Small tank and vessel fabricators weld long straight seams by hand. The welder tires, the travel speed drifts and tall work needs scaffolding. They need a column and boom welding manipulator for cold-wire TIG on tall work, and a small bench manipulator beside it for short seams on lighter parts. One operator runs each machine.

We want 30 pairs a year. The maker is a steel fabrication and machine shop. It can't cut or harden gears, and its milling bed won't take a 4 m weldment.

The tall machine bolts to a concrete floor with M20 anchors. It plugs into a separate control cabinet (415 V three-phase) and a 400 A welding source. It takes a machine torch with a 28 mm barrel and 15 kg wire spools of 300 mm diameter. The bench machine takes M8 bench bolts, 24 V, air at 6 bar, and hand torches of 14 to 22 mm. Both work indoors among spatter and grinding dust.

| Need | Tall | Bench |
|---|---|---|
| Load at boom end | 80 kg | 30 kg |
| Lift | 3 m, at 25 mm/s | at least 500 mm, by hand |
| Travel along boom | at least 1.8 m, at 2.5 to 25 mm/s | at least 250 mm |
| Arc reach from column centre | at least 2.7 m | – |
| Swivel | one full turn, locked by hand | – |
| Droop at full reach and load | at most 15 mm | – |
| Fall after any failure in the lifting gear | at most 100 mm | – |
| Powered arc-height correction | at least 80 mm | – |
| Weave width | at least 25 mm | at least 14 mm |
| Height | at most 5.8 m | – |
| Footprint | at most 1.6 x 1.6 m | at most 300 x 250 mm |
| Mass | at most 1.5 t | at most 50 kg |

# The design

**What 80 kg at full reach does**

The worst case is the tall boom fully out with 80 kg on its end flange, 2.75 m from the column's axis. The load gives 785 N x 2.75 m = 2.2 kN m. I estimate the boom, feeder and wire at 90 kg, with their centre about 1.4 m out, which adds 1.2 kN m. So 3.4 kN m passes through the boom guides, carriage, column and swivel.

The lift moves about 255 kg: 85 for the carriage, 90 for the boom and 80 for the load.

**A boom that runs through, not a telescope**

A telescopic boom needs less room behind the column, but it doubles the guides and adds their play at the torch. I take one 3,080 mm boom that slides past the column's face. The price is about 2.55 m of boom beyond the column's axis when it is drawn in.

A welded steel box would need 3 m of machined rail seats. Slotted aluminium profile comes straight and takes rails on threaded strips in its slots. Three 30 x 60 chords, 110 apart, make a frame 250 high and 60 deep. They are joined by 18 short spacers.

A frame without diagonals bends at its joints. Each screwed joint between a chord and a spacer therefore has a spring pin for shear, and a steel plate under each M8 head. Nine solid webs, 50 x 25, stiffen the bays that lie between the guide blocks at long reach.

The blocks are 610 apart. The moment puts 3.4 / 0.61 = 5.6 kN on each pair. The weight of boom and load adds 0.8 kN to the front pair, so each of its size 20 blocks carries about 3.2 kN.

**The column is sized by droop**

The column is 250 square tube with an 8 wall. Its weakest section is at a hand hole, where the stress is only 3.4 kN m / 460 cm³ = 7 MPa. Three times that at the hole's edge is 22 MPa, and S355 yields at 355. With the carriage at the top, the column's bending lowers the arc by about 2.5 mm. A 150 tube of the same wall has a fifth of the stiffness and would give about 12 mm, most of the allowance. A 16 wall would add some 260 kg for stiffness that isn't needed.

The 250 tube also leaves room inside for a counterweight.

**Lifting 3 m, and not dropping it**

A rack drive would carry its 18 kg gearmotor up and down on the carriage. A long screw would stand in the spatter, with one nut carrying everything. Two 12B roller chains over the top let the motor stay on the cap, and they carry a counterweight inside the column. The weight is a 200 x 200 x 550 steel bar of 173 kg.

The loaded lift is then out of balance by (255 - 173) x 9.81 = 0.8 kN. On a sprocket of 45.8 radius that takes 37 N m plus friction. The 250:1 double worm gearmotor gives 230 N m, enough even without the counterweight (2.5 kN x 45.8 mm = 115 N m), and has a brake. Each chain breaks at 29 kN, and the whole moving weight is 2.5 kN.

The chains pull on a yoke that holds two springs pressed. If both chains slacken, the springs push the yoke down 12 mm. Its finger then throws a pawl into a rack of 30 pitch on the column. The rack covers the full stroke, so the carriage should stop within one or two teeth.

**Swivel and leads through one centre**

Bearings on a centre post would block the way for cables. A slewing ring with a 250 bore lets power, gas, water and welding current rise through the middle. The tilt puts about 4 x 3.4 kN m / (16 x 0.28 m) = 3 kN on the worst of its 16 inner M12 screws.

Four strap clamps with M16 bolts lock the column. A swinging dog allows one full turn, then stops it before the leads wind up. Two energy chains carry the leads on to the carriage and the boom.

**Steady travel along the seam**

A bought module 2 helical rack and 24-tooth pinion move the boom 160 mm a turn. At 25 mm/s the pinion turns at 9.4 rpm, and through 150:1 the motor runs at about 1,400 rpm. At 2.5 mm/s it runs at 141 rpm, so it has an encoder and a forced fan.

The gearbox gives 51 N m / 25.5 mm = 2 kN. The four blocks carry about 11 kN between them, which at a rolling friction of 0.01 asks 0.1 kN, plus seals and energy chain. The worm holds the boom when it stops.

**Setting the arc**

Three stacked slides of 100 mm stroke place the torch. The first is motorised for arc height; the other two have hand knobs for height and cross position. All use Tr10 x 2 screws, which lock themselves.

A fourth screw slide would weave too slowly: at the arc-height slide's 8 mm/s, each 25 mm pass takes 3 s. So a worm gearbox rocks the torch instead. The electrode tip is 250 below the pivot. A 25 mm weave takes ±2.9° and lifts the tip only 0.3 mm at its ends. A laminate holder insulates the torch. An 80 kg tool bolts to the same flange in place of this head; the slides aren't meant to carry it.

**The bench machine**

One post with an offset screw would cock its carriage. Two 40 x 80 profile uprights put a Tr20 x 4 screw midway between the rails. Lifting about 56 kg takes roughly 1.2 N m at the handwheel, at a screw efficiency of 0.3. The full lift takes about 145 turns, the price of a screw that can't run down.

An air cylinder of 32 bore and 300 stroke moves the beam. At 6 bar it pulls 415 N. A closed-centre valve holds the beam between jogs, and a vent valve empties both ends on a stop or power cut. A small crank with 8 throw weaves the torch 16 mm. The torch slide is built from the tall machine's slide parts.

**Making 30 pairs**

This volume doesn't pay for castings. Plate is laser-cut, tube and profile are sawn, and small blocks are milled. The eight slide end blocks per pair share one shape, as do the four saddles.

Welding pulls the steelwork, so the ring seat, column flange and rail pads are machined afterwards. The two ring plates are 25 thick, to leave 22 at each race and a 3 high pilot for it. The carriage is 20 plate ground to 19, so that its eight guide blocks sit flat.

Folded to 250 inside, the head bracket would have no clearance over the boom's end plate and would need fitting by hand. It is folded to 252, and a shim of 1 under each leg, chosen at assembly, takes up the play.

**Assembly and service**

1. The base gets its ring, then the column is bolted down and clamped.
2. The carriage slides on from the top. The counterweight goes down onto a bar across the column.
3. The cap and drive follow, and the chains are pinned to the counterweight through a covered hand hole. The same bar and hole serve a chain change.
4. The boom is fed into its blocks, then the feeder, head and leads are fitted.

The column has no rungs. A rung frame behind it, 175 clear between its stiles, would be too narrow for an access ladder and would still invite a climb of over 4 m; the leads are cleated to the column and don't need it. The top drive is serviced from a lifting platform.

**Check against the brief**

*Tall machine*
- Load, 80 kg: column and lift drive carry it by the sums above; guides, ring, boom joints and head bracket are to be load-tested.
- Lift: 3,000 mm, met. Speed: about 27 mm/s at a motor speed of 1,400 rpm, met.
- Boom travel: 2,100 mm, met. Top speed: 25 mm/s at a motor speed of about 1,400 rpm, met. Steadiness at 2.5 mm/s: to be tested.
- Arc reach: 3,070 mm, met. Swivel: one full turn with hand clamps, met.
- Droop: about 8 mm estimated for the boom and 2.5 for the column; to be tested. The give of base, ring and guides isn't in that sum and has to be worked out before release, against the 4.5 mm left.
- Fall: missed for a failure in the drive. Slack chains trip the pawl, and the stopping distance is to be tested. A stripped worm wheel or a sheared drive key leaves the chains taut, so the pawl stays out and only the counterweight slows the descent. One broken chain tilts the yoke, which also needs a test. For the failures with taut chains the carriage needs a second catch before release, tripped by its own overspeed; its trip speed and stopping distance have to be worked out and tested against the 100 mm.
- Arc height: 100 mm, met. Weave: 25 mm at ±2.9°, met; the full ±15° swings the tip 65 mm each side but lifts it 8.5 mm.
- Height: 5,180 mm, met. Footprint: 1,400 x 1,430 mm, met. Mass: about 1.2 t estimated, met.

*Bench machine*
- Load, 30 kg: to be tested, above all the beam's stiffness. With the beam out, it puts 295 N x 0.72 m / (2 x 0.22 m) = 0.5 kN on each loaded bench bolt.
- Lift 581 mm, travel 300 mm and weave 16 mm: met.
- Foot: 260 x 200 mm, met. Mass: about 46 kg estimated against 50, too close to call; the pieces have to be summed and the first machine put on the scales. With a welded steel foot of 12 kg the machine would weigh about 54 kg and miss the limit. The foot is therefore screwed together from aluminium plate: 12 kg x 2.7 / 7.85 = 4 kg, and 54 - 12 + 4 = 46 kg. The load test must also cover this softer foot and its M5 screws.

*Both machines*
- One operator each: one pendant for the tall machine, one panel for the bench machine, met.
- Fittings: 22 mm holes for M20 anchors, 9 mm holes for M8 bench bolts, clamps for a 28 barrel, a hub for 300 spools and a jaw for torches of 14 to 22, met.
- Spatter and grinding dust: not shown. The guide blocks have wipers and the ring is sealed, but rails, boom rack, lift chains and the lead screws of slides and bench lift lie bare. They need covers before release, which aren't drawn yet.

One weak spot remains in manufacture. The rail pads and the column flange must be milled on the finished column, which is longer than our bed, so both passes have to go out. This stays open until a shop that can take the 4.6 m column has accepted the work.

The second catch isn't in the model yet.

design.py (build123d, millimetres) builds the pieces and their assembly, and ends with product, the parts list, where each made piece names the folder of its shop programs. Its other words: bodies: what moves as one, the first standing still; joins: how the copies of a body hold; joints: a tree, each at 0 in the pose drawn; stops: copies that meet at the end of a range; loops: pins that close a linkage; couples: gears, screws, belts and cables; followers: pushed along until they touch; springs: their two ends; cables: drawn only; order: each copy with the way it comes from, and how far; show: about six seconds of the product at work; stands: false if it is held, hung or bolted down; mounted: what a wall, door or bench holds; along: threaded on before the wire is fixed; pushed: stays until it is moved on; carries: the load of its use; yearly: how many are made in a year; spec: the ratings, loads, sizes and flows of such a product; drives: what moves each axis; tools: tool points with their payload; unit: two parts of one bought reducer or screw. Part 1 of 5:

FILE: design.py
"""Two column and boom welding manipulators: the tall 3 m, 80 kg machine and the compact bench machine."""
import functools
import math
from collections import Counter, namedtuple

from build123d import *


X, Y, Z = Vector(1, 0, 0), Vector(0, 1, 0), Vector(0, 0, 1)
CUT = Mode.SUBTRACT
BOTH = (-1, 1)
STEEL, ALLOY, PROFILE = "mild steel S235", "aluminium 6061-T6", "aluminium 6063-T6"
BLACK, RED, GREY, ZINC, LINKS = "#17181a paint", "#cf1420 paint", "#1d2427 paint", "zinc steel", "#3b3634 paint"
CLEAR, DARK, PALE = "anodised aluminium", "#1d2023 anodised aluminium", "#ebe6df anodised aluminium"

# Metric screws: pitch, tap drill, clearance hole, counterbore, head of a cap screw, key
# Set screws, shoulder screws and the screws of the drives go in with medium thread locker.
PITCH = {3: 0.5, 4: 0.7, 5: 0.8, 6: 1, 8: 1.25, 10: 1.5, 12: 1.75, 16: 2}
CORE = {3: 2.5, 4: 3.3, 5: 4.2, 6: 5, 8: 6.8, 10: 8.5, 12: 10.2, 16: 14}
FREE = {3: 3.4, 4: 4.5, 5: 5.5, 6: 6.6, 8: 9, 10: 11, 12: 13.5, 16: 17.5}
SINK = {3: 6.5, 4: 8, 5: 10, 6: 11, 8: 15, 10: 18, 12: 20}
HEAD = {3: 5.5, 4: 7, 5: 8.5, 6: 10, 8: 13, 10: 16, 12: 18}
KEY = {3: 2.5, 4: 3, 5: 4, 6: 5, 8: 6, 10: 8, 12: 10}
FLATS = {6: 10, 8: 13, 10: 16, 12: 18, 16: 24}
CLINCH = {3: (4.2, 6.3), 4: (5.4, 7.9)}  # shank and body of a self-clinching nut
WASHER_T, LARGE_WASHER_T = 1.6, 2.5
FINE = {8: 1, 10: 1.25}  # fine pitches
LEAD_IN, FITTED = 0.5, ("ream", "seat", "sleeve")  # chamfer at the mouth of every fitted bore


def grid(dx, dy, x=0, y=0):
    return [(x + i * dx / 2, y + j * dy / 2) for i in BOTH for j in BOTH]


def circle(d, count, first=0):
    return [(d / 2 * math.cos(a), d / 2 * math.sin(a)) for a in (math.radians(first + 360 * k / count) for k in range(count))]


def level(points, z):
    return [(x, y, z) for x, y in points]


# Profile rail guides, to their catalogue sizes
Guide = namedtuple("Guide", "name rail_w rail_h pitch screw hole sink height width length across along thread deep gap")
G25 = Guide("RGW25", 23, 23.6, 30, 6, 7, 9, 36, 70, 98, 57, 45, 8, 13, 5.5)
G20 = Guide("HGW20", 20, 17.5, 60, 5, 6, 8.5, 30, 63, 78, 53, 40, 6, 10, 4.6)
G15 = Guide("HGH15", 15, 15, 60, 4, 4.5, 5.3, 28, 34, 62, 26, 26, 4, 5, 4.3)
MINI = Guide("MGN15", 15, 10, 40, 3, 3.5, 4.5, 16, 32, 43, 25, 20, 3, 4, 4)

# Slotted profiles of two cells, slot 8, each cell with a core bore for M8
Slotted = namedtuple("Slotted", "cell lip wide knee floor deep")
P30 = Slotted(30, 2.2, 8.2, 5.1, 5.6, 7.8)
P40 = Slotted(40, 4.3, 10, 7.5, 5.6, 12.2)
SLOT, CORE_BORE, NUT_W, NUT_T = 8.2, 6.8, 12, 5

# Base and swivel
PLATE = 19  # 20 mm plate, ground on both sides
BASE_L, BASE_W, BASE_TURN = 1400, 1250, -5
CHANNEL_H, CHANNEL_LEG, CHANNEL_T, DECK_T = 150, 75, 6, 15
DECK_Z = CHANNEL_H + DECK_T
RIB_X, CROSS_RIB_Y = (110, 400), 110
FOOT_L, FOOT_W, FOOT_T, FOOT_X, GUSSET_T = 150, 90, 12, 618, 10
TREAD_W, TREAD_T, TREAD_END, TREAD_RIB, TREAD_PITCH = 450, 2, BASE_W / 2 - 5, (32, 5, 1.5), 50
Tread = namedtuple("Tread", "x0 x1 y0 y1 lean")
SIDE_TREAD, END_TREAD = Tread(-TREAD_END, TREAD_END, TREAD_W / 2, 1.5 * TREAD_W, -45), Tread(-TREAD_W / 2, TREAD_W / 2, TREAD_W / 2, TREAD_END, 45)
RING_PLATE, PILOT = 25, 3  # seat and flange are faced after welding, which leaves a pilot for each race
SEAT_W, SEAT_TOP, SEAT_HOLE = 420, DECK_Z + RING_PLATE, 72
SEAT_Z = SEAT_TOP - PILOT
RING_BORE, RING_RACE, RING_D, RING_H, RING_STEP = 250, 324, 400, 40, 5
RING_INNER, RING_OUTER = circle(280, 16, 11.25), circle(370, 16, 11.25)
FLANGE_D, FLANGE_Z = 410, SEAT_Z + RING_H + RING_STEP
SEAT_FACE, FLANGE_FACE = (RING_BORE - 0.1, RING_RACE + 6), (RING_RACE, FLANGE_D + 2)
TOOLING_HOLES = circle(200, 4, 45)  # hold the flange for milling
CLAMP_R, CLAMP_W, CLAMP_H, CLAMP_ANGLES = 230, 44, 82, (45, 135, 225, 315)
CLAMP_NOSE, CLAMP_DOWEL = 32, 34  # the dowel in its heel keeps a slackened clamp square
CLAMP_BOLTS, CLAMP_DOWELS = (circle(2 * r, 4, CLAMP_ANGLES[0]) for r in (CLAMP_R, CLAMP_R + CLAMP_DOWEL))
DOG_Y, DOG_W, DOG_T, STOP_R, STOP_D, STOP_L = 62, 24, 30, 108, 25, 39  # the dog allows one whole turn and stops 250 N at the torch
DOG_SWING = math.degrees(math.asin((DOG_W + STOP_D) / 2 / (STOP_R - DOG_Y)))
DOG_PINS = [(s * ((DOG_W + STOP_D) / 2 + 20 * math.sin(math.radians(DOG_SWING))) / math.cos(math.radians(DOG_SWING)), DOG_Y + 20) for s in BOTH]
STOP_PIN = circle(2 * STOP_R, 1, BASE_TURN - 90)
SOCKET_W, SOCKET_SCREWS = 154, grid(134, 70)

# Column
COLUMN, WALL, CORNER = 250, 8, 12
HALF = COLUMN / 2
COLUMN_Z, COLUMN_TOP = FLANGE_Z - PILOT + RING_PLATE, 4870
GUSSET_X, GUSSET_H = 68, 122
RAIL_X, RAIL_Z, RAIL_L = 100, 375, 4440
PAD_W, PAD_T, PAD_EDGE, PAD_SHOULDER = 30, 12, 13, 4
PAD_L = RAIL_L / 2  # two lengths under each rail
RAIL_Y = -HALF - PAD_T
RATCHET_X, RATCHET_Z, RATCHET_L, RATCHET_PITCH, RATCHET_W = 30, 1457, 1080, 30, 20
LUG_Z, LUG_T = 4610, 20
PEG_Y, PEG_Z, PEG_D, PEG_L = -98, 4690, 20, 45
SIGN_Z, SIGN_SCREWS = (610, 4400), grid(200, 200)
HANDLE_Z, HANDLE_Y, HANDLE_OFF = 430, (-80, 60), 25
BUFFER_Z, BUFFER_Y = 610, -172  # the carriage meets the buffer 23 past the lower limit switch
LEADS = {"motor": (69, 12), "control": (23, 14), "welding": (-23, 19), "hoses": (-69, 24)}  # place on the column's back and diameter
CABLE_WAY, CABLE_WAYS = 28, {"motor": 51, "control": 17, "welding": -17, "hoses": -51}  # through the base
GROMMET_Z, GROMMET_D = 1080, 40  # the leads rise free for a metre, and so twist by 180 degrees a metre at most
CLEAT_Z, CLEAT_X = (1620, 2150, 2700, 3700, 4470), 46
HAND_HOLE_D, HAND_HOLE_Y, HAND_HOLE_Z, HATCH_SCREWS = 92, 35, (1000, 1740), grid(116, 116)  # at the grommets and at the parked weight's anchors
BASE_EARTH_X, COLUMN_EARTH, CARRIAGE_EARTH, TAG_L = 127, (LEADS["control"][0], GROMMET_Z - 80), (-280, 165), 24
PENDANT_Y, PENDANT_Z, PENDANT_SCREWS, HOOK_DROP = 68, 1400, (-135, -205), 170

# Lift drive: chain 12B-1 of ISO 606
CAP_T, CAP_BAR = 15, 30
CAP_Z, CAP_SCREWS = COLUMN_TOP + CAP_T, [(s * (HALF + CAP_BAR / 2), y) for s in BOTH for y in (-80, 0, 80)]
CHAIN_PITCH, CHAIN_X, CHAIN_Y, DRIVE_TEETH, IDLER_TEETH = 19.05, 64, -160, 15, 13
DRIVE_R, IDLER_R = (CHAIN_PITCH / 2 / math.sin(math.pi / n) for n in (DRIVE_TEETH, IDLER_TEETH))
DRIVE_Y, DRIVE_H, IDLER_Y, IDLER_H, IDLER_W, IDLER_BLOCK_T = -20, 100, -120, 50, 18, 16
ROLLER_D, CHAIN_PIN_D, CHAIN_PIN_L, LINK_H, LINK_T, LINK_INNER, LINK_OUTER = 12.07, 5.72, 22.5, 16, 1.9, 11.7, 15.7
IDLER_PHASE, EYE_Z = 63, 36
IDLER_BLOCK_X = CHAIN_X + 16
IDLER_SCREWS = grid(2 * IDLER_BLOCK_X + IDLER_BLOCK_T, 40, 0, IDLER_Y)
GEARBOX_SCREWS, MOTOR_X, MOTOR_Z = grid(80, 170, 0, 17), -40, 126
DRIVE_SHAFT_D, DRIVE_SHAFT_L, DRIVE_KEY_L = 25, 200, 184
DROP_Y = DRIVE_Y + DRIVE_R
WEIGHT_W, WEIGHT_L, WEIGHT_Z, SHOE_T, SHOE_SCREWS = 200, 550, 3490, 12, grid(150, 150)  # counterweight
REST_Z, REST_D = 1112, 25
LIFT = (-700, 2300)
TOP_STOP_W, TOP_STOP_L, TOP_STOP_AT = 40, 310, (-15, -138)

# Carriage; its patterns are x and the height above its middle
CARRIAGE_Z, BACK = 1800, RAIL_Y - G25.height
FRONT = BACK - PLATE
CARRIAGE_W, CARRIAGE_H, CARRIAGE_SIDE, WINDOW = 700, 860, 350, (240, 360)
LIFT_BLOCKS = grid(2 * RAIL_X, 670)
LIFT_BLOCK_SCREWS = [p for x, z in LIFT_BLOCKS for p in grid(G25.across, G25.along, x, z)]
ANCHOR_Z, ANCHOR_W, ANCHOR_H, ANCHOR_T, ANCHOR_SCREWS = 367, 114, 60, 25, (-47, -13, 13, 47)
ANCHOR_TOP = ANCHOR_Z + 20
CATCH_Z, CATCH_OUT, CATCH_SWING, CATCH_FOOT, PAWL_PLAY = 495, 22, 16, 10, 0.8
# The chains lift a yoke against two springs; when they slacken, it drops and throws the pawl into the rack
TRIP_PIN, TRIP_PIN_D, FINGER_X, FINGER_T, SLACK_SENSOR = (-45, 12), 8, 8, 10, (2, -80)
TRIP_PIN_OUT = Vector(TRIP_PIN).rotate(Axis.Z, -CATCH_SWING)
YOKE_DROP = TRIP_PIN_OUT.Y - TRIP_PIN[1]
YOKE_W, YOKE_T, YOKE_GAP, YOKE_BOLT_X, YOKE_BOLT_D, YOKE_BOLT_L = 160, 25, 12, 31, 12, 120
YOKE_Z = ANCHOR_TOP + YOKE_GAP
YOKE_TOP = YOKE_Z + YOKE_T
SPRING_D, SPRING_WIRE, SPRING_COILS, SPRING_FREE = 22, 2.5, 8, 75  # the pair gives 395 N taut and 235 N tripped; the empty carriage pulls 1650 N
SPRING_L = YOKE_BOLT_L - YOKE_GAP - ANCHOR_H - LARGE_WASHER_T
STOP_SLEEVE_D, STOP_SLEEVE_WALL = 16, 1.5
CATCH_SCREWS = [(20, -150), (48, -150)], [(0, -112), (55, -112)]
ARM_Z, ARM_X, ARM_SCREWS = 255, (-340, 250), (-220, 0, 220)
LOOP_BRACKET_SCREWS = grid(36, 30, -278, -185)
TERMINAL_BOX, TERMINAL_AT = (120, 170, 70), (-250, -15)

# Boom
BOOM_X0, BOOM_X1, BOOM_Z, CHORD_STEP = -2150, 930, 1785, 110
BOOM_L, BOOM_BACK = BOOM_X1 - BOOM_X0, FRONT - G20.height
BOOM_Y, BOOM_FRONT = BOOM_BACK - P30.cell, BOOM_BACK - 2 * P30.cell
BOOM_H = 2 * CHORD_STEP + P30.cell
BOOM_TOP, SPACER_L, BAY = BOOM_Z + BOOM_H / 2, CHORD_STEP - P30.cell, 405
END_SPACERS = [BOOM_X0 + 15, BOOM_X1 - 15]
UPPER_SPACERS = [-2000 + BAY * k for k in range(7)]
LOWER_SPACERS = [x + BAY / 2 for x in UPPER_SPACERS]
# The bays that stand between the blocks at long reach have a solid web beside each spacer, its screws in line with the boom
WEB_W, WEB_T, WEB_SCREWS = 50, 25, (-15, 15)
UPPER_WEBS, LOWER_WEBS = ([x - (P30.cell + WEB_W) / 2 for x in row] for row in (UPPER_SPACERS[:5], LOWER_SPACERS[:4]))
SLEEVE_D, SLEEVE_L, SLEEVE_IN = 11, 20, 14  # a shear sleeve round one screw of each joint
PRESSURE_L, PRESSURE_T = 24, 3  # a steel plate in the slot under each head
BOOM_RAIL_L = 3060
BOOM_BLOCKS = grid(610, 2 * CHORD_STEP, 0, BOOM_Z - CARRIAGE_Z)
BOOM_BLOCK_SCREWS = [p for x, z in BOOM_BLOCKS for p in grid(G20.along, G20.across, x, z)]
REACH, OVERRUN, BUMPER_L = (-400, 1700), 20, 15
REACH_STOPS = [s * (CARRIAGE_W / 2 + OVERRUN + BUMPER_L) - end for s, end in zip(BOTH, REACH[::-1])]  # met before the rack or the energy chain ends
REACH_STOP_L, REACH_STOP_H, REACH_STOP_SCREWS = 50, 50, (16, 40)
MODULE, TEETH, TOOTH_PITCH, FACE, BACKLASH = 2, 24, 20 / 3, 20, 0.1  # helical rack and pinion
NORMAL_PITCH = math.pi * MODULE
HELIX = math.degrees(math.acos(NORMAL_PITCH / TOOTH_PITCH))
PINION_R, PINION_X, PINION_HUB, PINION_GAP = TEETH * TOOTH_PITCH / 2 / math.pi, 195, 14, 1
RACK_L, RACK_H, RACK_FOOT, RACK_HOLE = 2240, 20, 8, 6
RACK_SCREWS, RACK_LINE = [62.5 + 125 * k for k in range(18)], RACK_H - RACK_FOOT - MODULE
RACK_X, RACK_TEETH = PINION_X - 264 * TOOTH_PITCH + PINION_GAP * math.tan(math.radians(HELIX)), round(RACK_L / TOOTH_PITCH)
RACK_ENDS = (TOOTH_PITCH / 2, RACK_L - TOOTH_PITCH / 2)  # each along a tooth gap, so that no sliver of a tooth is left
PINION_Z = BOOM_Z + RACK_LINE + PINION_R
BOOM_DRIVE_SCREWS = grid(80, 170, 0, -17)
GUARD_T, GUARD_SCREWS = 28, [(s * 37, 36) for s in BOTH]
SENSOR_PAD = 18
SENSOR_SCREWS = (-12, 12)  # limit switches and strikers
LIFT_SENSORS = [(-12, -300), (-45, -300)]
BOOM_STRIKERS = [(LOWER_SPACERS[5], BOOM_Z - 30), (LOWER_SPACERS[1], BOOM_Z - 62)]
BOOM_SENSORS = [(x + s, z - CARRIAGE_Z) for (x, z), s in zip(BOOM_STRIKERS, REACH)]
LIFT_STRIKERS = [(x, CARRIAGE_Z + z + s) for (x, z), s in zip(LIFT_SENSORS, LIFT)]
STRAPS = (-333, -90, 136)

# Energy chains: links before and after the bend, which is six joints of 30 degrees, those that it rolls over in a weld, and those to a straight piece
Chain = namedtuple("Chain", "name pitch high wide before after working straight")
LIFT_CHAIN, BOOM_CHAIN = Chain("lift chain", 50, 44, 90, 37, 12, 8, 8), Chain("boom chain", 50, 44, 66, 18, 16, 9, 5)
BEND, TAB_T, TAB_HOLE, CHAIN_GAP = 30, 4, 55, 8
LOOP_X, LOOP_Y, LOOP_Z = -HALF - CHAIN_GAP - LIFT_CHAIN.high / 2, -70, 2780
BOOM_LOOP_X = -490


def span(chain):
    return chain.pitch / math.tan(math.radians(BEND / 2))


LOOP_END_X = LOOP_X - span(LIFT_CHAIN) - LIFT_CHAIN.high / 2 - CHAIN_GAP
LOOP_END_Z = LOOP_Z - (LIFT_CHAIN.before - LIFT_CHAIN.after) * LIFT_CHAIN.pitch + TAB_HOLE
BOOM_LOOP_Z = BOOM_TOP + CHAIN_GAP + BOOM_CHAIN.high / 2 + span(BOOM_CHAIN)
BOOM_LOOP_END = BOOM_LOOP_X - (BOOM_CHAIN.before - BOOM_CHAIN.after) * BOOM_CHAIN.pitch + TAB_HOLE
SHELF_SCREWS = (-325, -297)

# Feeder
LEG_X, LEG_W, LEG_T, TRAY_Z, TRAY_T = (293, 677), 90, 6, 1955, 12
LEG_SCREWS = grid(56, 2 * CHORD_STEP)
FEEDER_X, FEEDER_Y, FEEDER_Z = sum(LEG_X) / 2, -335, TRAY_Z + TRAY_T
FEEDER_SCREWS = grid(LEG_X[1] - LEG_X[0], 80, 0, -30)
BUSH_D, BUSH_T, FEEDER_INLETS = 12, 2, (28, 64)
SPOOL, HUB_L, COVER_H, DOOR_SCREWS = (-147, 200), 110, 122, [(25, 80), (25, 262)]

# Welding head
HEAD_X, HEAD_T, HEAD_SHIM, HEAD_SCREWS = 1052, 8, 1, grid(26, 30, BOOM_X1 - 58)
TOOL_SCREWS = grid(208, 36)  # the tool flange, four M8 for a head of up to 80 kg
SLIDE_W, SLIDE_T, SLIDE_AXIS, SLIDE_H, SADDLE_L, STROKE, END_T, END_H = 60, 8, 24, 42, 60, 100, 12, 32
SLIDE_IN = (SADDLE_L + STROKE) / 2
SLIDE_OUT = SLIDE_IN + END_T
ROD_D, ROD_Y, ROD_SEAT, SLIDE_LEAD = 10, 21, 4, 2
JOURNAL_D, JOURNAL_FLAT, THRUST_D, THRUST_T, THRUST_SEAT = 6, 2.5, 14, 5, 5.5  # a thrust ball bearing and a bush in each end block
SLIDE_SCREWS, END_SCREW_Y = grid(24, 24), 11.5
END_SCREWS = grid(2 * SLIDE_IN + END_T, 2 * END_SCREW_Y)
ARC_GEAR_H, ARC_MOTOR_L, ARC_SENSOR, SENSOR_L = 26, 85, (74, -13), 38
HEAD_Z, ARC_SET, HEIGHT_SET = 1785, -20, -45
WEAVE_Z, WEAVE_X, WEAVE_SPACER, WEAVER_L = HEAD_Z + ARC_SET + HEIGHT_SET, HEAD_X + 3 * SLIDE_H, 32, 58
WEAVER_SCREWS = grid(54, 54)
BLOCK_X, BLOCK_L, HOLDER_T, CLAMP_BACK, TORCH_D = WEAVE_X + WEAVE_SPACER + WEAVER_L + 4, 54, 20, 24, 28
TORCH_X, TORCH_CLAMPS, GUIDE_CLAMP, ARC_DROP = BLOCK_X + BLOCK_L + HOLDER_T + CLAMP_BACK, (32, -34), -100, 250
NOZZLE, NOZZLE_BACK, ARC_L = Vector(42, 0, -134), 66, 3
WIRE_WAY = (NOZZLE + Vector(CLAMP_BACK, 0, GUIDE_CLAMP + ARC_DROP + ARC_L)).normalized()  # from the pool up the wire nozzle
POOL = Vector(TORCH_X, BOOM_Y, WEAVE_Z - ARC_DROP - ARC_L)
# The camera hangs from the weaver's spacer and passes behind the slides, so that it keeps its aim at every setting
SPACER_W, HANGER_SCREWS = 70, [(14, s * 15) for s in BOTH]
HANGER_Z = WEAVE_Z - SPACER_W / 2 - SLIDE_T
CAMERA_ARM_X, CAMERA_ARM_Y, CAMERA_ARM_L, CAMERA_ARM_H, CAMERA_ARM_T = 1062, 94, 226, 154, 20
CAMERA_ARM_SCREWS, CAMERA_SCREWS, CAMERA_OUT, CAMERA_DROP, CAMERA_L = (8, 26), (204, 218), 26, 13, 52
EYE_H = 365

# Compact machine, in its own frame; it is bolted to a bench that is not part of the product
BENCH = Location((470, -3945, 1010), (0, 0, 4))
SOLE, SOLE_T, SOCKET_H, BENCH_HOLES = (260, 200), 15, 105, grid(220, 160)
UPRIGHT_X, UPRIGHT_TOP, TOP_T = 60, 940, 15
UPRIGHT_CORES, BEARING_SCREWS = grid(2 * UPRIGHT_X, P40.cell), grid(64, 64)
# The foot is screwed together: cheeks and gussets to the sole, sides and gussets to the cheeks
CHEEK_Y, GUSSET_OUT, GUSSET_UP = P40.cell + 0.5 + GUSSET_T / 2, 22, 60
CHEEK_FEET, GUSSET_FEET = [(x, s * CHEEK_Y) for s in BOTH for x in (-100, 0, 100)], grid(2 * UPRIGHT_X, 2 * (CHEEK_Y + GUSSET_T / 2 + GUSSET_OUT))
SIDE_JOINTS, GUSSET_JOINTS = [(s * (UPRIGHT_X + 20.5 + GUSSET_T / 2), z) for s in BOTH for z in (25, 80)], [(s * UPRIGHT_X, GUSSET_UP) for s in BOTH]
SMALL_RAIL_Z = SOLE_T + SOCKET_H
SMALL_RAIL_L = 816
SMALL_BACK, SMALL_T, SMALL_W, SMALL_LOW, SMALL_HIGH = -P40.cell - G20.height, 15, 270, 455, 690
SMALL_FRONT = SMALL_BACK - SMALL_T
SMALL_BLOCKS = [(s * UPRIGHT_X, z) for s in BOTH for z in (490, 645)]
SMALL_BLOCK_SCREWS = [p for x, z in SMALL_BLOCKS for p in grid(G20.across, G20.along, x, z)]
SMALL_LIFT = (SMALL_RAIL_Z - SMALL_BLOCKS[0][1] + G20.length / 2, UPRIGHT_TOP - SMALL_HIGH)
SCREW_LEAD, NUT_Z, NUT_H, NUT_SCREWS, WHEEL_Z = 4, 555, 50, circle(42, 4, 45), 1002  # screw and nut
BEAM_X0, BEAM_X1, BEAM_Z, BEAM_BACK = -420, 700, 555, SMALL_FRONT - G15.height
BEAM_Y, BEAM_FRONT, BEAM_RAIL_L = BEAM_BACK - P40.cell / 2, BEAM_BACK - P40.cell, 900
BEAM_BLOCKS = grid(200, P40.cell, 0, BEAM_Z)
BEAM_BLOCK_SCREWS = [p for x, z in BEAM_BLOCKS for p in grid(G15.along, G15.across, x, z)]
AIR_STROKE, AIR_X0, AIR_Z, AIR_W, AIR_BAR_T, LUG_X = 300, -232, 487, 45, 12, 495
AIR_L, AIR_CAP, AIR_BOSS, AIR_TIES, ROD_OUT, ROD_THREAD = 94 + AIR_STROKE, 26, 30, grid(32.5, 32.5), 26, 22  # bore 32 of ISO 15552
MOUNT_H, MOUNT_T, MOUNT_L, MOUNT_OUT, MOUNT_PITCH = 32, 4, 32, 24, 32  # its foot MS1
AIR_Y = SMALL_FRONT - AIR_BAR_T - MOUNT_H
AIR_SCREWS, AIR_BAR_SCREWS, AIR_PORTS = grid(AIR_L + 2 * MOUNT_OUT, MOUNT_PITCH, AIR_L / 2), (-115, 115), (AIR_CAP / 2, AIR_L - AIR_CAP / 2)
VALVE_BOX, VALVE_AT = (210, 160, 75), (20, 45, 560)
PANEL_X, PANEL_Z, PANEL_W, PANEL_H, PANEL_D, SHEET = 429, 522, 104, 162, 88, 2
PANEL_SCREWS, CASE_SCREWS = (-52, 52), [(s * 25, BEAM_Z - PANEL_Z + k * 20) for s in BOTH for k in BOTH]
BUTTONS, DIAL, TOGGLE, DISPLAY = [(-18, -14), (18, -14), (-32, 7), (-18, -38), (18, -38)], (24, 30), (-32, 60), (-16, 30)
LAMPS, GLANDS = [(x, 7) for x in (-12, 2, 16, 30)], (-33, -11, 11, 33)
BOARD, BOARD_HOLES, CHASSIS_Z, BOARD_LIFT = (84, 130), grid(74, 120), 9, 8
PLUG_PITCH, POWER_PLUG, STOP_PLUG, DIAL_PLUG, DISPLAY_PLUG = 2.5, (30, -43), (30, -32), (10, 12), (-14, 55)
BOARD_TOP = CHASSIS_Z + BOARD_LIFT + 1.6
KEY_PLUGS, LAMP_PLUGS = [(-35, y) for y in (44, 34, 24, 14)], [(27, y) for y in (50, 40, 30, 20)]
CABLE_PLUGS = [(x, -55) for x in (-24, -8, 8, 24)]  # oscillator motor, home sensor, valves, supply
HOUSING_X, HOUSING_Y, HOUSING_Z, HOUSING = -500, -255, 535, (272, 130, 62)
SKIRT, DECK_PLATE, HOOD_POSTS, HOME_SENSOR = 25, 10, [(-114, 28), (-46, -53)], (70, -14)
SHEET_PLAY = 0.4  # on each side of a bent and coated piece that slides into another
SHUTTLE, SHUTTLE_T, SMALL_SLIDE_X = (12, -30), 10, 35  # oscillator mechanism
CRANK, THROW, LINK_L, STEPPER_SCREWS = (-63, 27), 8, 60, grid(31, 31)
SHUTTLE_PIN = (CRANK[0] + LINK_L - SHUTTLE[0], CRANK[1] - THROW - SHUTTLE[1])
COVER_SCREWS, MINI_RAIL_L, BRACKET_X = (-45, 0), 120, 105
DECK_SCREWS, CABLE_CLIP = grid(26, 20, BRACKET_X, 36), (10, 50)
TORCH_ARM_L, TORCH_ARM_BACK, ARM_CLAMP_H = 450, 210, 30
TORCH_VEE, TORCH_JAW, TORCH_FACE, TORCH_STUD = 42, 74, 88, 30  # from the arm to the vee's point, the jaw and its outside; the stud closes on 14 to 22
LOOP_LIFT, LOOP_LEAN, LOOP_PITCH = 20, 14, 14
ARM_FLAT, STOP_X = TORCH_ARM_L - 40, -282
STOP_SCREWS, STOP_FACE, STOP_BUMPER = (0, -44), 15, (SMALL_BACK - SMALL_T / 2 - BEAM_Y, -6)  # second screw and bumper

# ---------------------------------------------------------------- features

Hole_ = namedtuple("Hole_", "kind at way d depth blind pitch")
NOTED = {}


def piece(name, **facts):
    """Names a piece, and keeps its holes, folds and the blank that they are cut in with its function."""
    def wrap(build):
        @functools.cache
        def make():
            NOTED.update(holes=[], blank=None, fold=None)
            part = build()
            make.holes, make.fold, make.blank = NOTED["holes"], NOTED["fold"], NOTED["blank"] or part
            return part
        make.title, make.facts = name, facts
        return make
    return wrap


def made(name, material, finish):
    return piece(name, folder=name.lower().replace(" ", "_"), material=material, finish=finish)


def bought(name, what, finish, grams, material="steel", **more):
    return piece(name, bought=what, finish=finish, grams=grams, material=material, **more)


def refinished(make, name, finish):
    """The same shape in another finish."""
    def build():
        part = make()
        NOTED.update(holes=make.holes)
        return part
    return piece(name, **{**make.facts, "finish": finish})(build)


def male(d, start, end, pitch=None):
    return [{"male": True, "d": d, "pitch": pitch or PITCH[d], "from": list(start), "to": list(end)}]


def plane(at=(0, 0, 0), up=Z, along=None):
    return Plane(at, x_dir=(Y if abs(up.X) > 0.9 else X) if along is None else along, z_dir=up)


def on(x=0, y=0, z=0, up=Z, along=None):
    """A place: the piece's z points along up, its x along along."""
    return Location(plane((x, y, z), up, along))


def block(x0, x1, y0, y1, z0, z1, mode=Mode.ADD, r=0, about=Axis.Z):
    solid = Solid.make_box(abs(x1 - x0), abs(y1 - y0), abs(z1 - z0), Plane((min(x0, x1), min(y0, y1), min(z0, z1))))
    add(solid.fillet(r, solid.edges().filter_by(about)) if r else solid, mode=mode)


def boss(d, at, way, length, mode=Mode.ADD):
    add(Solid.make_cylinder(d / 2, length, plane(at, way)), mode=mode)


def spun(rows):
    """A solid about z through rows of (diameter, z)."""
    return Solid.revolve(Face(Wire.make_polygon([(d / 2, 0, z) for d, z in rows])), 360, Axis.Z)


def turned(rows, at=(0, 0, 0), way=Z, mode=Mode.ADD):
    add(plane(at, way) * spun([(0, rows[0][1]), *rows, (0, rows[-1][1])]), mode=mode)


def slab(corners, thick, where=Plane.XY, mode=Mode.ADD):
    """An outline of corners (x, y) or (x, y, radius), extruded from a plane."""
    face = Face(Wire.make_polygon([c[:2] for c in corners]))
    for corner in corners:
        if len(corner) > 2:
            face = face.fillet_2d(corner[2], [face.vertices().sort_by_distance((*corner[:2], 0))[0]])
    extrude(where * face, thick, dir=where.z_dir, mode=mode)


def hexagon(flats, z0, z1, mode=Mode.ADD):
    slab(circle(flats / math.cos(math.pi / 6), 6), z1 - z0, Plane.XY.offset(z0), mode)


def folded(path, thick, radius, x0, x1):
    """Bent sheet along x; path is the middle of its section, in y and z."""
    with BuildSketch(Plane.YZ.offset(x0), mode=Mode.PRIVATE) as section:
        with BuildLine():
            FilletPolyline(*path, radius=radius + thick / 2)
        trace(line_width=thick)
    extrude(section.sketch, x1 - x0, dir=X)
    NOTED["fold"] = (path, thick, radius)


def holes(kind, points, way, d, depth, rows, blind=False, pitch=None):
    if not NOTED["holes"]:
        NOTED["blank"] = BuildPart._get_context().part
    NOTED["holes"] += [Hole_(kind, Vector(p), way, d, depth, blind, pitch) for p in points]
    cutter = spun([(0, 0), *rows])
    add([plane(p, way) * cutter for p in points], mode=CUT, clean=False)


def drill(points, way, d, depth, kind="drill", blind=False):
    mouth = [(d + 2 * LEAD_IN, 0), (d, LEAD_IN)] if kind in FITTED else [(d, 0)]
    holes(kind, points, way, d, depth, [*mouth, (d, depth), (0, depth + 0.3 * d * (blind and kind in ("drill", "sleeve")))], blind)


def lead_in(points, way, d):
    """The chamfer at the far mouth of a through bore."""
    holes("lead", points, way, d, LEAD_IN, [(d + 2 * LEAD_IN, 0), (0, d / 2 + LEAD_IN)])


def ream(points, way, d, depth):
    drill(points, way, d, depth, "ream")


def counterbore(points, way, size, depth, sunk, hole=None):
    drill(points, way, hole or FREE[size], depth)
    drill(points, way, SINK[size], sunk, "flat", True)


def tap_drill_depth(size, depth):
    return depth + 3 * PITCH[size]


def tap(points, way, size, depth, blind=False, pitch=None):
    core, deep = CORE[size], tap_drill_depth(size, depth)
    end = [(core, depth), (core, deep), (0, deep + 0.3 * core)] if blind else [(0, depth)]
    holes("tap", points, way, size, depth, [(size, 0), (size, depth), *end], blind, pitch or PITCH[size])


def faced(pilot, outside, z, way):
    """A ring-shaped seat round a chamfered pilot."""
    add(plane((0, 0, z), way) * spun([(pilot - 2 * LEAD_IN, 0), (outside, 0), (outside, PILOT), (pilot, PILOT), (pilot, LEAD_IN)]), mode=CUT)


def slotted_outline(p):
    """Outline and hollows of a slotted profile, two cells along x."""
    half = p.cell / 2
    side = [(SLOT / 2, 0), (SLOT / 2, p.lip), (p.wide, p.lip), (p.wide, p.knee), (p.floor, p.deep)]
    slot = [(-u, v) for u, v in side] + side[::-1]
    outline = []
    for quarter, (out, long, places) in enumerate([(half, p.cell, (-half, half)), (p.cell, half, (0,))] * 2):
        edge = [(1 - long, 0), *[(at + u, v) for at in places for u, v in slot], (long - 1, 0)]
        outline += [tuple(Vector(u, v - out).rotate(Axis.Z, 90 * quarter))[:2] for u, v in edge]
    neck, waist = half - p.wide - 2.2, p.deep - 1
    hollow = [(neck, 2.2 - half), (neck, p.knee + 1 - half), (waist, -4), (waist, 4), (neck, half - p.knee - 1), (neck, half - 2.2)]
    return outline, [hollow + [(-x, -y) for x, y in hollow]]


def slotted(p, length):
    outline, hollows = slotted_outline(p)
    slab(outline, length)
    slab(hollows[0], length, mode=CUT)
    for s in BOTH:
        boss(CORE_BORE, (s * p.cell / 2, 0, 0), Z, length, CUT)


def tap_ends(p, length, depth):
    for z, way in ((0, Z), (length, -Z)):
        tap([(s * p.cell / 2, 0, z) for s in BOTH], way, 8, depth, True)


def square_tube(width, wall, radius, length):
    block(-width / 2, width / 2, -width / 2, width / 2, 0, length, r=radius)
    block(wall - width / 2, width / 2 - wall, wall - width / 2, width / 2 - wall, 0, length, CUT, radius - wall)


# ---------------------------------------------------------------- standard parts

@functools.cache
def cap(size, length):
    @piece(f"Cap screw M{size}x{length}", bought=f"ISO4762 M{size}x{length}", finish="blackened steel")
    def make_cap_screw():
        with BuildPart() as p:
            turned([(0.8 * size, -length), (size, 0.5 - length), (size, 0), (HEAD[size], 0), (HEAD[size], 0.9 * size), (0.9 * HEAD[size], size)])
            hexagon(KEY[size], 0.45 * size, size, CUT)
        return p.part
    return make_cap_screw


@functools.cache
def button(size, length):
    @piece(f"Button screw M{size}x{length}", bought=f"ISO7380 M{size}x{length}", finish=ZINC)
    def make_button_screw():
        head = {3: 5.7, 4: 7.6, 5: 9.5, 6: 10.5, 8: 14}[size]
        with BuildPart() as p:
            turned([(0.8 * size, -length), (size, 0.5 - length), (size, 0), (head, 0), (head, 0.08 * size), (0.9 * head, 0.22 * size), (0.78 * size, 0.55 * size)])
            hexagon(0.62 * size, 0.2 * size, 0.55 * size, CUT)
        return p.part
    return make_button_screw


@functools.cache
def bolt(size, length):
    @piece(f"Bolt M{size}x{length}", bought=f"ISO4017 M{size}x{length}", finish="blackened steel")
    def make_bolt():
        with BuildPart() as p:
            turned([(size - 1.2, -length), (size, 0.6 - length), (size, 0)])
            hexagon(FLATS[size], 0, 0.625 * size)
        return p.part
    return make_bolt


@functools.cache
def grub(size, length):
    @piece(f"Set screw M{size}x{length}", bought=f"ISO4026 M{size}x{length}")
    def make_set_screw():
        with BuildPart() as p:
            turned([(0.78 * size, -length), (size, 0.5 - length), (size, 0)])
            hexagon(size / 2, -size / 2, 0, CUT)
        return p.part
    return make_set_screw


@functools.cache
def nut(size):
    @piece(f"Nut M{size}", bought=f"ISO4032 M{size}")
    def make_nut():
        with BuildPart() as p:
            hexagon(FLATS[size], 0, {6: 5.2, 10: 8.4, 12: 10.8}[size])
            boss(size, (0, 0, 0), Z, size, CUT)
        return p.part
    return make_nut


@functools.cache
def thin_nut(size):
    @piece(f"Thin nut M{size}", bought=f"ISO4035 M{size}x{FINE[size]}")
    def make_thin_nut():
        with BuildPart() as p:
            hexagon(FLATS[size], 0, size / 2)
            boss(size, (0, 0, 0), Z, size, CUT)
        return p.part
    return make_thin_nut


@functools.cache
def washer(size):
    bore, thick = (size + 0.4, WASHER_T) if size < 12 else (size + 1, LARGE_WASHER_T)

    @piece(f"Washer M{size}", bought=f"ISO7089 M{size}")
    def make_washer():
        with BuildPart() as p:
            add(spun([(bore, 0), (2 * size, 0), (2 * size, thick), (bore, thick)]))
        return p.part
    return make_washer


@functools.cache
def dowel(d, length):
    @piece(f"Dowel {d}x{length}", bought=f"ISO2338 {d}x{length}")
    def make_dowel():
        with BuildPart() as p:
            turned([(0.8 * d, 0), (d, 0.1 * d), (d, length - 0.1 * d), (0.8 * d, length)])
        return p.part
    return make_dowel


@bought("Proximity sensor", "inductive sensor M8 x 1, 24 V, NPN, normally closed, range 2 on all metals", "steel", 12, threads=male(8, (0, 0, 0), (0, 0, SENSOR_L - 2), FINE[8]))
def make_proximity_sensor():
    """Its face is z = 0; what it sees passes 1 in front of it."""
    with BuildPart() as p:
        turned([(7, 0), (8, 0.5), (8, SENSOR_L - 2), (6, SENSOR_L)])
    return p.part


@bought("Bumper", f"polyurethane bumper 20 x {BUMPER_L} with M6 stud", "black rubber", 12, "TPU", threads=male(6, (0, 0, 0), (0, 0, -6)))
def make_bumper():
    with BuildPart() as p:
        turned([(6, -6), (6, 0), (20, 0), (20, BUMPER_L - 4), (15, BUMPER_L)])
    return p.part


@functools.cache
def clinch_nut(size):
    @piece(f"Clinch nut M{size}", bought=f"CLINCH M{size}")
    def make_clinch_nut():
        shank, body = CLINCH[size]
        with BuildPart() as p:
            add(spun([(size, -0.9), (shank, -0.9), (shank, 0), (body, 0), (body, size / 2), (size, size / 2)]))
        return p.part
    return make_clinch_nut


@functools.cache
def slot_nut(size):
    nose = 4 if size == 8 else 2

    @bought(f"Slot nut M{size}", f"sliding nut M{size} with nose, for slot 8", ZINC, 9)
    def make_slot_nut():
        with BuildPart() as p:
            block(-9, 9, -NUT_W / 2, NUT_W / 2, -NUT_T, 0)
            block(-9, 9, -3.8, 3.8, 0, nose)
            tap([(0, 0, nose)], -Z, size, NUT_T + nose)
        return p.part
    return make_slot_nut


def rail_holes(g, length):
    count = int((length - 20) // g.pitch) + 1
    return [(length - (count - 1) * g.pitch) / 2 + k * g.pitch for k in range(count)]


def rail_section(g, play=0.0):
    w, h = g.rail_w / 2 + play, g.rail_h
    side = [(w, -play), (w, 0.45 * h), (w - 0.1 * h, 0.55 * h), (w - 0.1 * h, 0.7 * h), (w, 0.8 * h), (w, h + play)]
    return side + [(-y, z) for y, z in side[::-1]]


def guide_rail(name, g, length):
    @bought(name, f"linear guide {g.name}, rail {length} long", "polished steel", round(g.rail_w * g.rail_h * length * 0.0062))
    def make_rail():
        with BuildPart() as p:
            slab(rail_section(g), length, Plane.YZ)
            counterbore([(x, 0, g.rail_h) for x in rail_holes(g, length)], -Z, g.screw, g.rail_h, g.sink, g.hole)
        return p.part
    make_rail.facts["inside"] = "blackened steel"
    return make_rail


def guide_block(name, g, grams):
    @bought(name, f"linear guide {g.name}, block with wipers", "steel", grams)
    def make_block():
        with BuildPart() as p:
            narrow = min(g.width, 2.1 * g.rail_w) / 2
            block(-g.length / 2, g.length / 2, -narrow, narrow, g.gap, g.height - 1)
            block(-0.35 * g.length, 0.35 * g.length, -g.width / 2, g.width / 2, g.height - g.deep, g.height)
            slab(rail_section(g, 0.03), g.length, Plane.YZ.offset(-g.length / 2), CUT)
            tap(level(grid(g.along, g.across), g.height), -Z, g.thread, g.deep)
        return p.part
    return make_block


def slot_strip(name, length, places, size):
    @made(name, STEEL, "steel")
    def make_strip():
        with BuildPart() as p:
            block(0, length, -NUT_W / 2, NUT_W / 2, -NUT_T, 0)
            tap([(x, 0, 0) for x in places], -Z, size, NUT_T)
        return p.part
    return make_strip


def star(d, z0, z1):
    boss(d, (0, 0, z0), Z, z1 - z0)
    for x, y in circle(1.14 * d, 7):
        boss(0.3 * d, (x, y, z0), Z, z1 - z0, CUT)


def motor(d, length, at, way, box):
    """A finned IEC motor with its fan cowl, and its terminal box toward box."""
    where = Plane(at, x_dir=box, z_dir=way)
    boss(0.8 * d, at, way, length - 20)
    turned([(d, 0.62 * length), (d, length - 14), (d - 28, length)], at, way)
    fins = [corner for k in range(24) for r, a in ((0.82, -3), (0.97, -1.5), (0.97, 1.5), (0.82, 3)) for corner in circle(r * d, 1, 15 * k + a)]
    slab(fins, 0.62 * length - 22, where.offset(18))
    slab([(0.2 * d, -40), (d / 2 + 25, -40, 6), (d / 2 + 25, 40, 6), (0.2 * d, 40)], 84, where.offset(24))


def enclosure(name, size, ports, floor_holes, floor_taps, grams):
    """A die-cast box on z = 0 with its glands (place, way out, bore), and its lid."""
    w, h, d = size
    what = f"die-cast enclosure {w} x {h} x {d}, IP65, with glands"

    @bought(name, what, GREY, grams, "aluminium")
    def make_box():
        with BuildPart() as p:
            block(-w / 2, w / 2, -h / 2, h / 2, 0, d - 4, r=8)
            block(3 - w / 2, w / 2 - 3, 14 - h / 2, h / 2 - 14, 5, d, CUT)
            block(14 - w / 2, w / 2 - 14, 3 - h / 2, h / 2 - 3, 5, d, CUT)
            for at, way, bore in ports:
                boss(bore + 8, at, way, 14)
                boss(bore, Vector(at) - way * 3, way, 17, CUT)
            drill(level(floor_holes, 5), -Z, FREE[5], 5)
            tap(level(floor_taps, 5), -Z, 4, 5)
            tap(level(grid(w - 16, h - 16), d - 4), -Z, 4, 12)
        return p.part

    @bought(name + " lid", what, GREY, grams // 3, "aluminium")
    def make_lid():
        with BuildPart() as p:
            block(-w / 2, w / 2, -h / 2, h / 2, d - 4, d, r=8)
            drill(level(grid(w - 16, h - 16), d), -Z, FREE[4], 4)
        return p.part
    return make_box, make_lid


def lid_screws(size):
    return level(grid(size[0] - 16, size[1] - 16), size[2])


# ---------------------------------------------------------------- base

def channel(length, mitred=False):
    """A channel along x, its back on z = 0."""
    tip = length / 2 - CHANNEL_LEG * mitred
    slab([(-length / 2, 0), (length / 2, 0), (tip, CHANNEL_LEG), (-tip, CHANNEL_LEG)], CHANNEL_H, Plane.XZ.offset(-CHANNEL_H / 2))
    block(-length, length, CHANNEL_T - CHANNEL_H / 2, CHANNEL_H / 2 - CHANNEL_T, CHANNEL_T, CHANNEL_LEG, CUT)


@made("Front channel", STEEL, BLACK)
def make_front_channel():
    with BuildPart() as p:
        channel(BASE_L, True)
    return p.part


@made("Rear channel", STEEL, BLACK)
def make_rear_channel():
    with BuildPart() as p:
        channel(BASE_L, True)
        drill([(x, 0, 0) for x in CABLE_WAYS.values()], Z, CABLE_WAY, CHANNEL_T)
        tap(level(SOCKET_SCREWS, 0), Z, 5, CHANNEL_T)
        tap([(BASE_EARTH_X, 0, 0)], Z, 6, CHANNEL_T)
    return p.part


@made("Side channel", STEEL, BLACK)
def make_side_channel():
    with BuildPart() as p:
        channel(BASE_W, True)
    return p.part


@made("Base rib", STEEL, BLACK)
def make_base_rib():
    with BuildPart() as p:
        channel(BASE_W - 2 * CHANNEL_LEG)
    return p.part


@made("Cross rib", STEEL, BLACK)
def make_cross_rib():
    with BuildPart() as p:
        channel(2 * RIB_X[0])
        drill([(x, 0, 0) for x in CABLE_WAYS.values()], Z, CABLE_WAY, CHANNEL_T)
    return p.part


@made("Deck", STEEL, "#26261f paint")
def make_deck():
    with BuildPart() as p:
        with BuildSketch():
            RectangleRounded(BASE_L, BASE_W, 6)
            Circle(60, mode=CUT)
        extrude(amount=DECK_T)
    return p.part


def tread_ribs(strip):
    """x, y and angle of each rib of a strip; they lean left and right in turn."""
    columns, rows = (range(math.ceil(a / TREAD_PITCH), math.ceil(b / TREAD_PITCH)) for a, b in ((strip.x0, strip.x1), (strip.y0, strip.y1)))
    return [(i * TREAD_PITCH, j * TREAD_PITCH, strip.lean + 90 * ((i + j) % 2)) for j in rows for i in columns]


def tread(name, strip):
    @made(name, "steel DC01", "#26261f paint")
    def make_tread():
        length, width, high = TREAD_RIB
        with BuildPart() as rib:
            with BuildSketch():
                Rectangle(length + 2 * high, width + 2 * high)
            extrude(amount=high, taper=45)
        with BuildPart() as p:
            block(*strip[:4], 0, TREAD_T)
            for z, mode in ((TREAD_T, Mode.ADD), (0, CUT)):
                add([Pos(x, y, z) * Rot(0, 0, a) * rib.solid() for x, y, a in tread_ribs(strip)], mode=mode, clean=False)
        return p.part
    return make_tread


make_side_tread, make_end_tread = tread("Side tread", SIDE_TREAD), tread("End tread", END_TREAD)


@made("Foot pad", STEEL, BLACK)
def make_foot_pad():
    with BuildPart() as p:
        slab([(-FOOT_L / 2, 0), (FOOT_L / 2, 0), (FOOT_L / 2, FOOT_W, 8), (-FOOT_L / 2, FOOT_W, 8)], FOOT_T)
        boss(22, (0, 50, 0), Z, FOOT_T, CUT)  # for an M20 floor anchor
    return p.part


@made("Foot gusset", STEEL, BLACK)
def make_foot_gusset():
    with BuildPart() as p:
        slab([(0, 0), (80, 0), (55, 125, 30), (20, 148), (0, 148)], GUSSET_T)
    return p.part


@made("Earth lug", STEEL, BLACK)
def make_earth_lug():
    """Takes the clamp of the shop's bonding lead."""
    with BuildPart() as p:
        slab([(0, 0), (190, 0), (35, 190, 10), (0, 130, 30)], FOOT_T)
    return p.part


@made("Ring seat", STEEL, BLACK)
def make_ring_seat():
    with BuildPart() as p:
        with BuildSketch():
            RectangleRounded(SEAT_W, SEAT_W, 45)
            Circle(SEAT_HOLE / 2, mode=CUT)
        extrude(amount=RING_PLATE)
        tap(level(RING_INNER, RING_PLATE), -Z, 12, RING_PLATE)
        tap(level(CLAMP_BOLTS, RING_PLATE), -Z, 16, RING_PLATE)
        ream(level(CLAMP_DOWELS, RING_PLATE), -Z, 8, RING_PLATE)
        tap([(0, DOG_Y, RING_PLATE)], -Z, 16, RING_PLATE)
        drill(level(DOG_PINS, RING_PLATE), -Z, STOP_D, RING_PLATE)
        faced(*SEAT_FACE, RING_PLATE, -Z)
    return p.part


SLEWING_RING = f"sealed four-point slewing ring {RING_BORE} x {RING_D} x 45"


@bought("Slewing inner ring", SLEWING_RING, "steel", 9500)
def make_slewing_inner_ring():
    with BuildPart() as p:
        add(spun([(RING_BORE, 0), (RING_RACE, 0), (RING_RACE, 14), (RING_RACE + 16, 22), (RING_RACE, 30), (RING_RACE, RING_H), (RING_BORE, RING_H)]))
        counterbore(level(RING_INNER, RING_H), -Z, 12, RING_H, 13)
    return p.part


@bought("Slewing outer ring", SLEWING_RING, "#4a4440 paint", 12000)
def make_slewing_outer_ring():
    race, top = RING_RACE + 0.1, RING_H + RING_STEP
    with BuildPart() as p:
        add(spun([(RING_D, RING_STEP), (race, RING_STEP), (race, 14), (race + 16, 22), (race, 30), (race, top), (RING_D, top)]))
        for s in BOTH:
            boss(7, (s * (RING_D / 2 - 1), 0, 22), X * s, 8)  # grease nipples
        tap(level(RING_OUTER, top), -Z, 12, 26)
    return p.part


@made("Swivel clamp", STEEL, BLACK)
def make_swivel_clamp():
    """A strap clamp: its heel stands on the seat and the bolt draws its nose onto the flange."""
    nose = COLUMN_Z - SEAT_TOP
    with BuildPart() as p:
        slab([(-15, 3), (19, 3, 9), (25, 0), (42, 0), (42, CLAMP_H, 3), (-CLAMP_NOSE, CLAMP_H, 3), (-CLAMP_NOSE, nose), (-15, nose, 8.5)], CLAMP_W, Plane.XZ.offset(-CLAMP_W / 2))
        drill([(0, 0, CLAMP_H)], -Z, FREE[16], CLAMP_H)
        drill([(CLAMP_DOWEL, 0, 0)], Z, 8.2, 13, "sleeve", True)
    return p.part


@made("Stop dog", "steel C45", ZINC)
def make_stop_dog():
    side = [(20, -20, 16), (20, 12, 8), (DOG_W / 2, 24, 10), (DOG_W / 2, 54, 4)]
    with BuildPart() as p:
        slab(side + [(-x, *rest) for x, *rest in side[::-1]], DOG_T)
        ream([(0, 0, DOG_T)], -Z, 20, DOG_T)
    return p.part

@made("Stop peg", STEEL, BLACK)
def make_stop_peg():
    with BuildPart() as p:
        boss(STOP_D, (0, 0, 0), Z, STOP_L)
    return p.part


def shoulder_screw(name, d, length, size, thread):
    @bought(name, f"shoulder screw {d} x M{size}", "blackened steel", round(0.0062 * d * d * (length + thread + d)), threads=male(size, (0, 0, 0), (0, 0, -thread)))
    def make_shoulder_screw():
        with BuildPart() as p:
            turned([(size, -thread), (size, 0), (d - 0.04, 0), (d - 0.04, length), (1.6 * d, length), (1.6 * d, length + 0.6 * d)])
            hexagon(d / 2, length + 0.2 * d, length + d, CUT)
        return p.part
    return make_shoulder_screw


make_dog_pivot = shoulder_screw("Dog pivot", 20, DOG_T + 0.3, 16, 18)


@bought("Base socket", "modular panel socket: 2 motors 415 V 16 A, 24 signals 24 V, welding 400 A, gas and water, with cable clamps", "grey paint", 900, "aluminium")
def make_base_socket():
    with BuildPart() as p:
        w = SOCKET_W / 2
        block(-w, w, -44, 44, 0, 4, r=6)
        block(6 - w, w - 6, -24, 24, 4, 34, r=6)
        block(10 - w, w - 10, -20, 20, 14, 34, CUT, 3)
        block(10 - w, 16 - w, -20, -12, 14, 34)  # keys the plug
        block(9 - w, w - 9, -20, 20, 0, 6, CUT, 3)
        drill(level(SOCKET_SCREWS, 4), -Z, FREE[5], 4)
    return p.part


@bought("Earth terminal", "crimp ring terminal M6 for 6 mm2", "copper", 2, "copper")
def make_earth_terminal():
    """It lies on bare metal, under a screw of its own."""
    with BuildPart() as p:
        boss(12, (0, 0, 0), Z, 1)
        block(0, 14, -3, 3, 0, 1)
        block(12, TAG_L, -3.2, 3.2, 0, 6.4, r=2.5, about=Axis.X)
        boss(6.4, (0, 0, 0), Z, 1, CUT)
    return p.part


@bought("Toothed washer", "toothed lock washer DIN 6798 A M6", ZINC, 0.35, "spring steel")
def make_toothed_washer():
    with BuildPart() as p:
        add(spun([(6.4, 0), (11, 0), (11, 0.7), (6.4, 0.7)]))
    return p.part


@made("Column flange", STEEL, BLACK)
def make_column_flange():
    with BuildPart() as p:
        with BuildSketch():
            Circle(FLANGE_D / 2)
            Circle(82, mode=CUT)
        extrude(amount=RING_PLATE)
        drill(level(RING_OUTER, RING_PLATE), -Z, FREE[12], RING_PLATE)
        drill(level(STOP_PIN, RING_PLATE), -Z, STOP_D, RING_PLATE)
        drill(level(TOOLING_HOLES, RING_PLATE), -Z, FREE[6], RING_PLATE)
        faced(*FLANGE_FACE, 0, Z)
    return p.part


@made("Column", "structural steel S355", BLACK)
def make_column():
    with BuildPart() as p:
        square_tube(COLUMN, WALL, CORNER, COLUMN_TOP - COLUMN_Z)
        drill([(x, HALF, GROMMET_Z - COLUMN_Z) for x, _ in LEADS.values()], -Y, GROMMET_D, WALL)
        tap([(s * CLEAT_X, HALF, z - COLUMN_Z) for s in BOTH for z in CLEAT_Z], -Y, 6, WALL)
        tap([(HALF, y, z + v - COLUMN_Z) for z in SIGN_Z for y, v in SIGN_SCREWS], -X, 4, WALL)
        tap([(HALF, y, HANDLE_Z - COLUMN_Z) for y in HANDLE_Y], -X, 8, WALL)
        tap([(COLUMN_EARTH[0], HALF, COLUMN_EARTH[1] - COLUMN_Z)], -Y, 6, WALL)
        drill([(-HALF, HAND_HOLE_Y, z - COLUMN_Z) for z in HAND_HOLE_Z], X, HAND_HOLE_D, WALL)
        tap([(-HALF, HAND_HOLE_Y + y, z + v - COLUMN_Z) for z in HAND_HOLE_Z for y, v in HATCH_SCREWS], X, 4, WALL)
        for s in BOTH:
            drill([(0, s * HALF, REST_Z - COLUMN_Z)], -Y * s, REST_D, WALL)
        tap([(-HALF, LOOP_Y + s * 15, LOOP_Z + TAB_HOLE - COLUMN_Z) for s in BOTH], X, 6, WALL)
        tap([(-HALF, PENDANT_Y, PENDANT_Z + v - COLUMN_Z) for v in PENDANT_SCREWS], X, 6, WALL)
        tap([(x, -HALF, z - COLUMN_Z) for x, z in LIFT_STRIKERS], Y, 5, WALL)
    return p.part


@made("Hatch cover", "steel DC01", BLACK)
def make_hatch_cover():
    with BuildPart() as p:
        block(-68, 68, -68, 68, 0, SHEET, r=10)
        for x, y in HATCH_SCREWS:
            boss(FREE[4], (x, y, 0), Z, SHEET, CUT)
    return p.part


@made("Weight rest", STEEL, BLACK)
def make_weight_rest():
    """A bar across the column: the counterweight stands on it while the chains are off, and cannot reach the leads."""
    with BuildPart() as p:
        boss(REST_D, (0, 0, 0), Z, COLUMN)
    return p.part


@made("Lanyard peg", STEEL, BLACK)
def make_lanyard_peg():
    with BuildPart() as p:
        boss(PEG_D, (0, 0, 0), Z, PEG_L)
    return p.part


@made("Column gusset", STEEL, BLACK)
def make_column_gusset():
    with BuildPart() as p:
        slab([(10, 0), (54, 0), (54, 15), (18, GUSSET_H), (0, GUSSET_H), (0, 10)], GUSSET_T)
    return p.part


@made("Gusset tie", STEEL, BLACK)
def make_gusset_tie():
    w = GUSSET_X - GUSSET_T / 2 - 0.5
    with BuildPart() as p:
        slab([(-w, 0), (-w, -35, 15), (w, -35, 15), (w, 0)], FOOT_T)
    return p.part


COLUMN_RAIL_SCREWS = rail_holes(G25, RAIL_L)


@made("Rail pad", STEEL, BLACK)
def make_rail_pad():
    """Its seat and the shoulder that the rail is pushed against are milled, and its holes tapped, on the welded column."""
    with BuildPart() as p:
        block(0, PAD_L, -PAD_EDGE, PAD_W - PAD_EDGE, -PAD_T, PAD_SHOULDER)
        tap([(x, 0, 0) for x in rail_holes(G25, PAD_L)], -Z, G25.screw, PAD_T)
        block(0, PAD_L, -PAD_EDGE, G25.rail_w / 2, 0, PAD_SHOULDER, CUT)
    return p.part


make_column_rail = guide_rail("Column rail", G25, RAIL_L)  # comes as two matched lengths
make_lift_block = guide_block("Lift block", G25, 720)


@made("Safety rack", "structural steel S355", "#2c2a2a paint")
def make_safety_rack():
    """Ratchet teeth, their flat flanks toward +x, which is up."""
    teeth = [(x + u, v) for x in range(0, RATCHET_L, RATCHET_PITCH) for u, v in ((0, 10), (16, 10), (27, 20), (RATCHET_PITCH, 20))]
    with BuildPart() as p:
        slab([(RATCHET_L, 0), (0, 0), *teeth], RATCHET_W)
    return p.part


@made("Lug pad", STEEL, BLACK)
def make_lug_pad():
    with BuildPart() as p:
        block(-70, 70, -80, 80, 0, GUSSET_T, r=12)
    return p.part


@made("Lifting lug", STEEL, BLACK)
def make_lifting_lug():
    with BuildPart() as p:
        slab([(0, -68), (82, -30, 36), (82, 30, 36), (0, 68)], LUG_T)
        boss(32, (44, 0, 0), Z, LUG_T, CUT)
    return p.part


@made("Cap bar", STEEL, BLACK)
def make_cap_bar():
    with BuildPart() as p:
        block(-CAP_BAR / 2, CAP_BAR / 2, -110, 110, -20, 0)
        tap([(0, y, 0) for x, y in CAP_SCREWS if x > 0], -Z, 10, 20)
    return p.part


@made("Buffer shelf", STEEL, BLACK)
def make_buffer_shelf():
    with BuildPart() as p:
        slab([(-55, 0), (-55, -75, 15), (55, -75, 15), (55, 0)], FOOT_T)
        tap([(0, BUFFER_Y + HALF, FOOT_T)], -Z, 10, FOOT_T)
    return p.part


@bought("Buffer", "rubber buffer 50 x 25 with M10 stud", "black rubber", 90, "rubber", threads=male(10, (0, 0, 0), (0, 0, -12)))
def make_buffer():
    with BuildPart() as p:
        turned([(10, -12), (10, 0), (50, 0), (50, 18), (40, 25)])
    return p.part


@made("Sign plate", "aluminium 5052-H32", "#e8353a paint")
def make_sign_plate():
    with BuildPart() as p:
        block(-113, 113, -113, 113, 0, SHEET, r=4)
        for x, y in SIGN_SCREWS:
            boss(FREE[4], (x, y, 0), Z, SHEET, CUT)
    return p.part


@made("Swivel handle", STEEL, ZINC)
def make_swivel_handle():
    with BuildPart() as p:
        block(-105, 190, -18, 18, 0, GUSSET_T, r=14)
        for y in HANDLE_Y:
            boss(FREE[8] + 1, (y, 0, 0), Z, GUSSET_T, CUT)
    return p.part


@made("Handle spacer", STEEL, ZINC)
def make_handle_spacer():
    with BuildPart() as p:
        boss(22, (0, 0, 0), Z, HANDLE_OFF)
        boss(12, (0, 0, 0), Z, HANDLE_OFF, CUT)
    return p.part


@made("Striker", STEEL, "blackened steel")
def make_striker():
    with BuildPart() as p:
        boss(20, (0, 0, 0), Z, 16)
        counterbore([(0, 0, 16)], -Z, 5, 16, 7)
    return p.part


def grommet(name, hole, wall, bore, grams):
    @bought(name, f"rubber grommet for a {hole} hole", "black rubber", grams, "rubber")
    def make_grommet():
        with BuildPart() as p:
            add(spun([(bore, 3), (hole + 4, 3), (hole + 4, 0), (hole, 0), (hole, -wall), (hole + 2, -wall), (hole - 1, -wall - 3), (bore, -wall - 3)]))
        return p.part
    return make_grommet


make_column_grommet, make_rib_grommet = grommet("Column grommet", GROMMET_D, WALL, 30, 12), grommet("Rib grommet", CABLE_WAY, CHANNEL_T, 25.5, 3)
make_seat_grommet = grommet("Seat grommet", SEAT_HOLE, RING_PLATE, SEAT_HOLE - 6, 28)
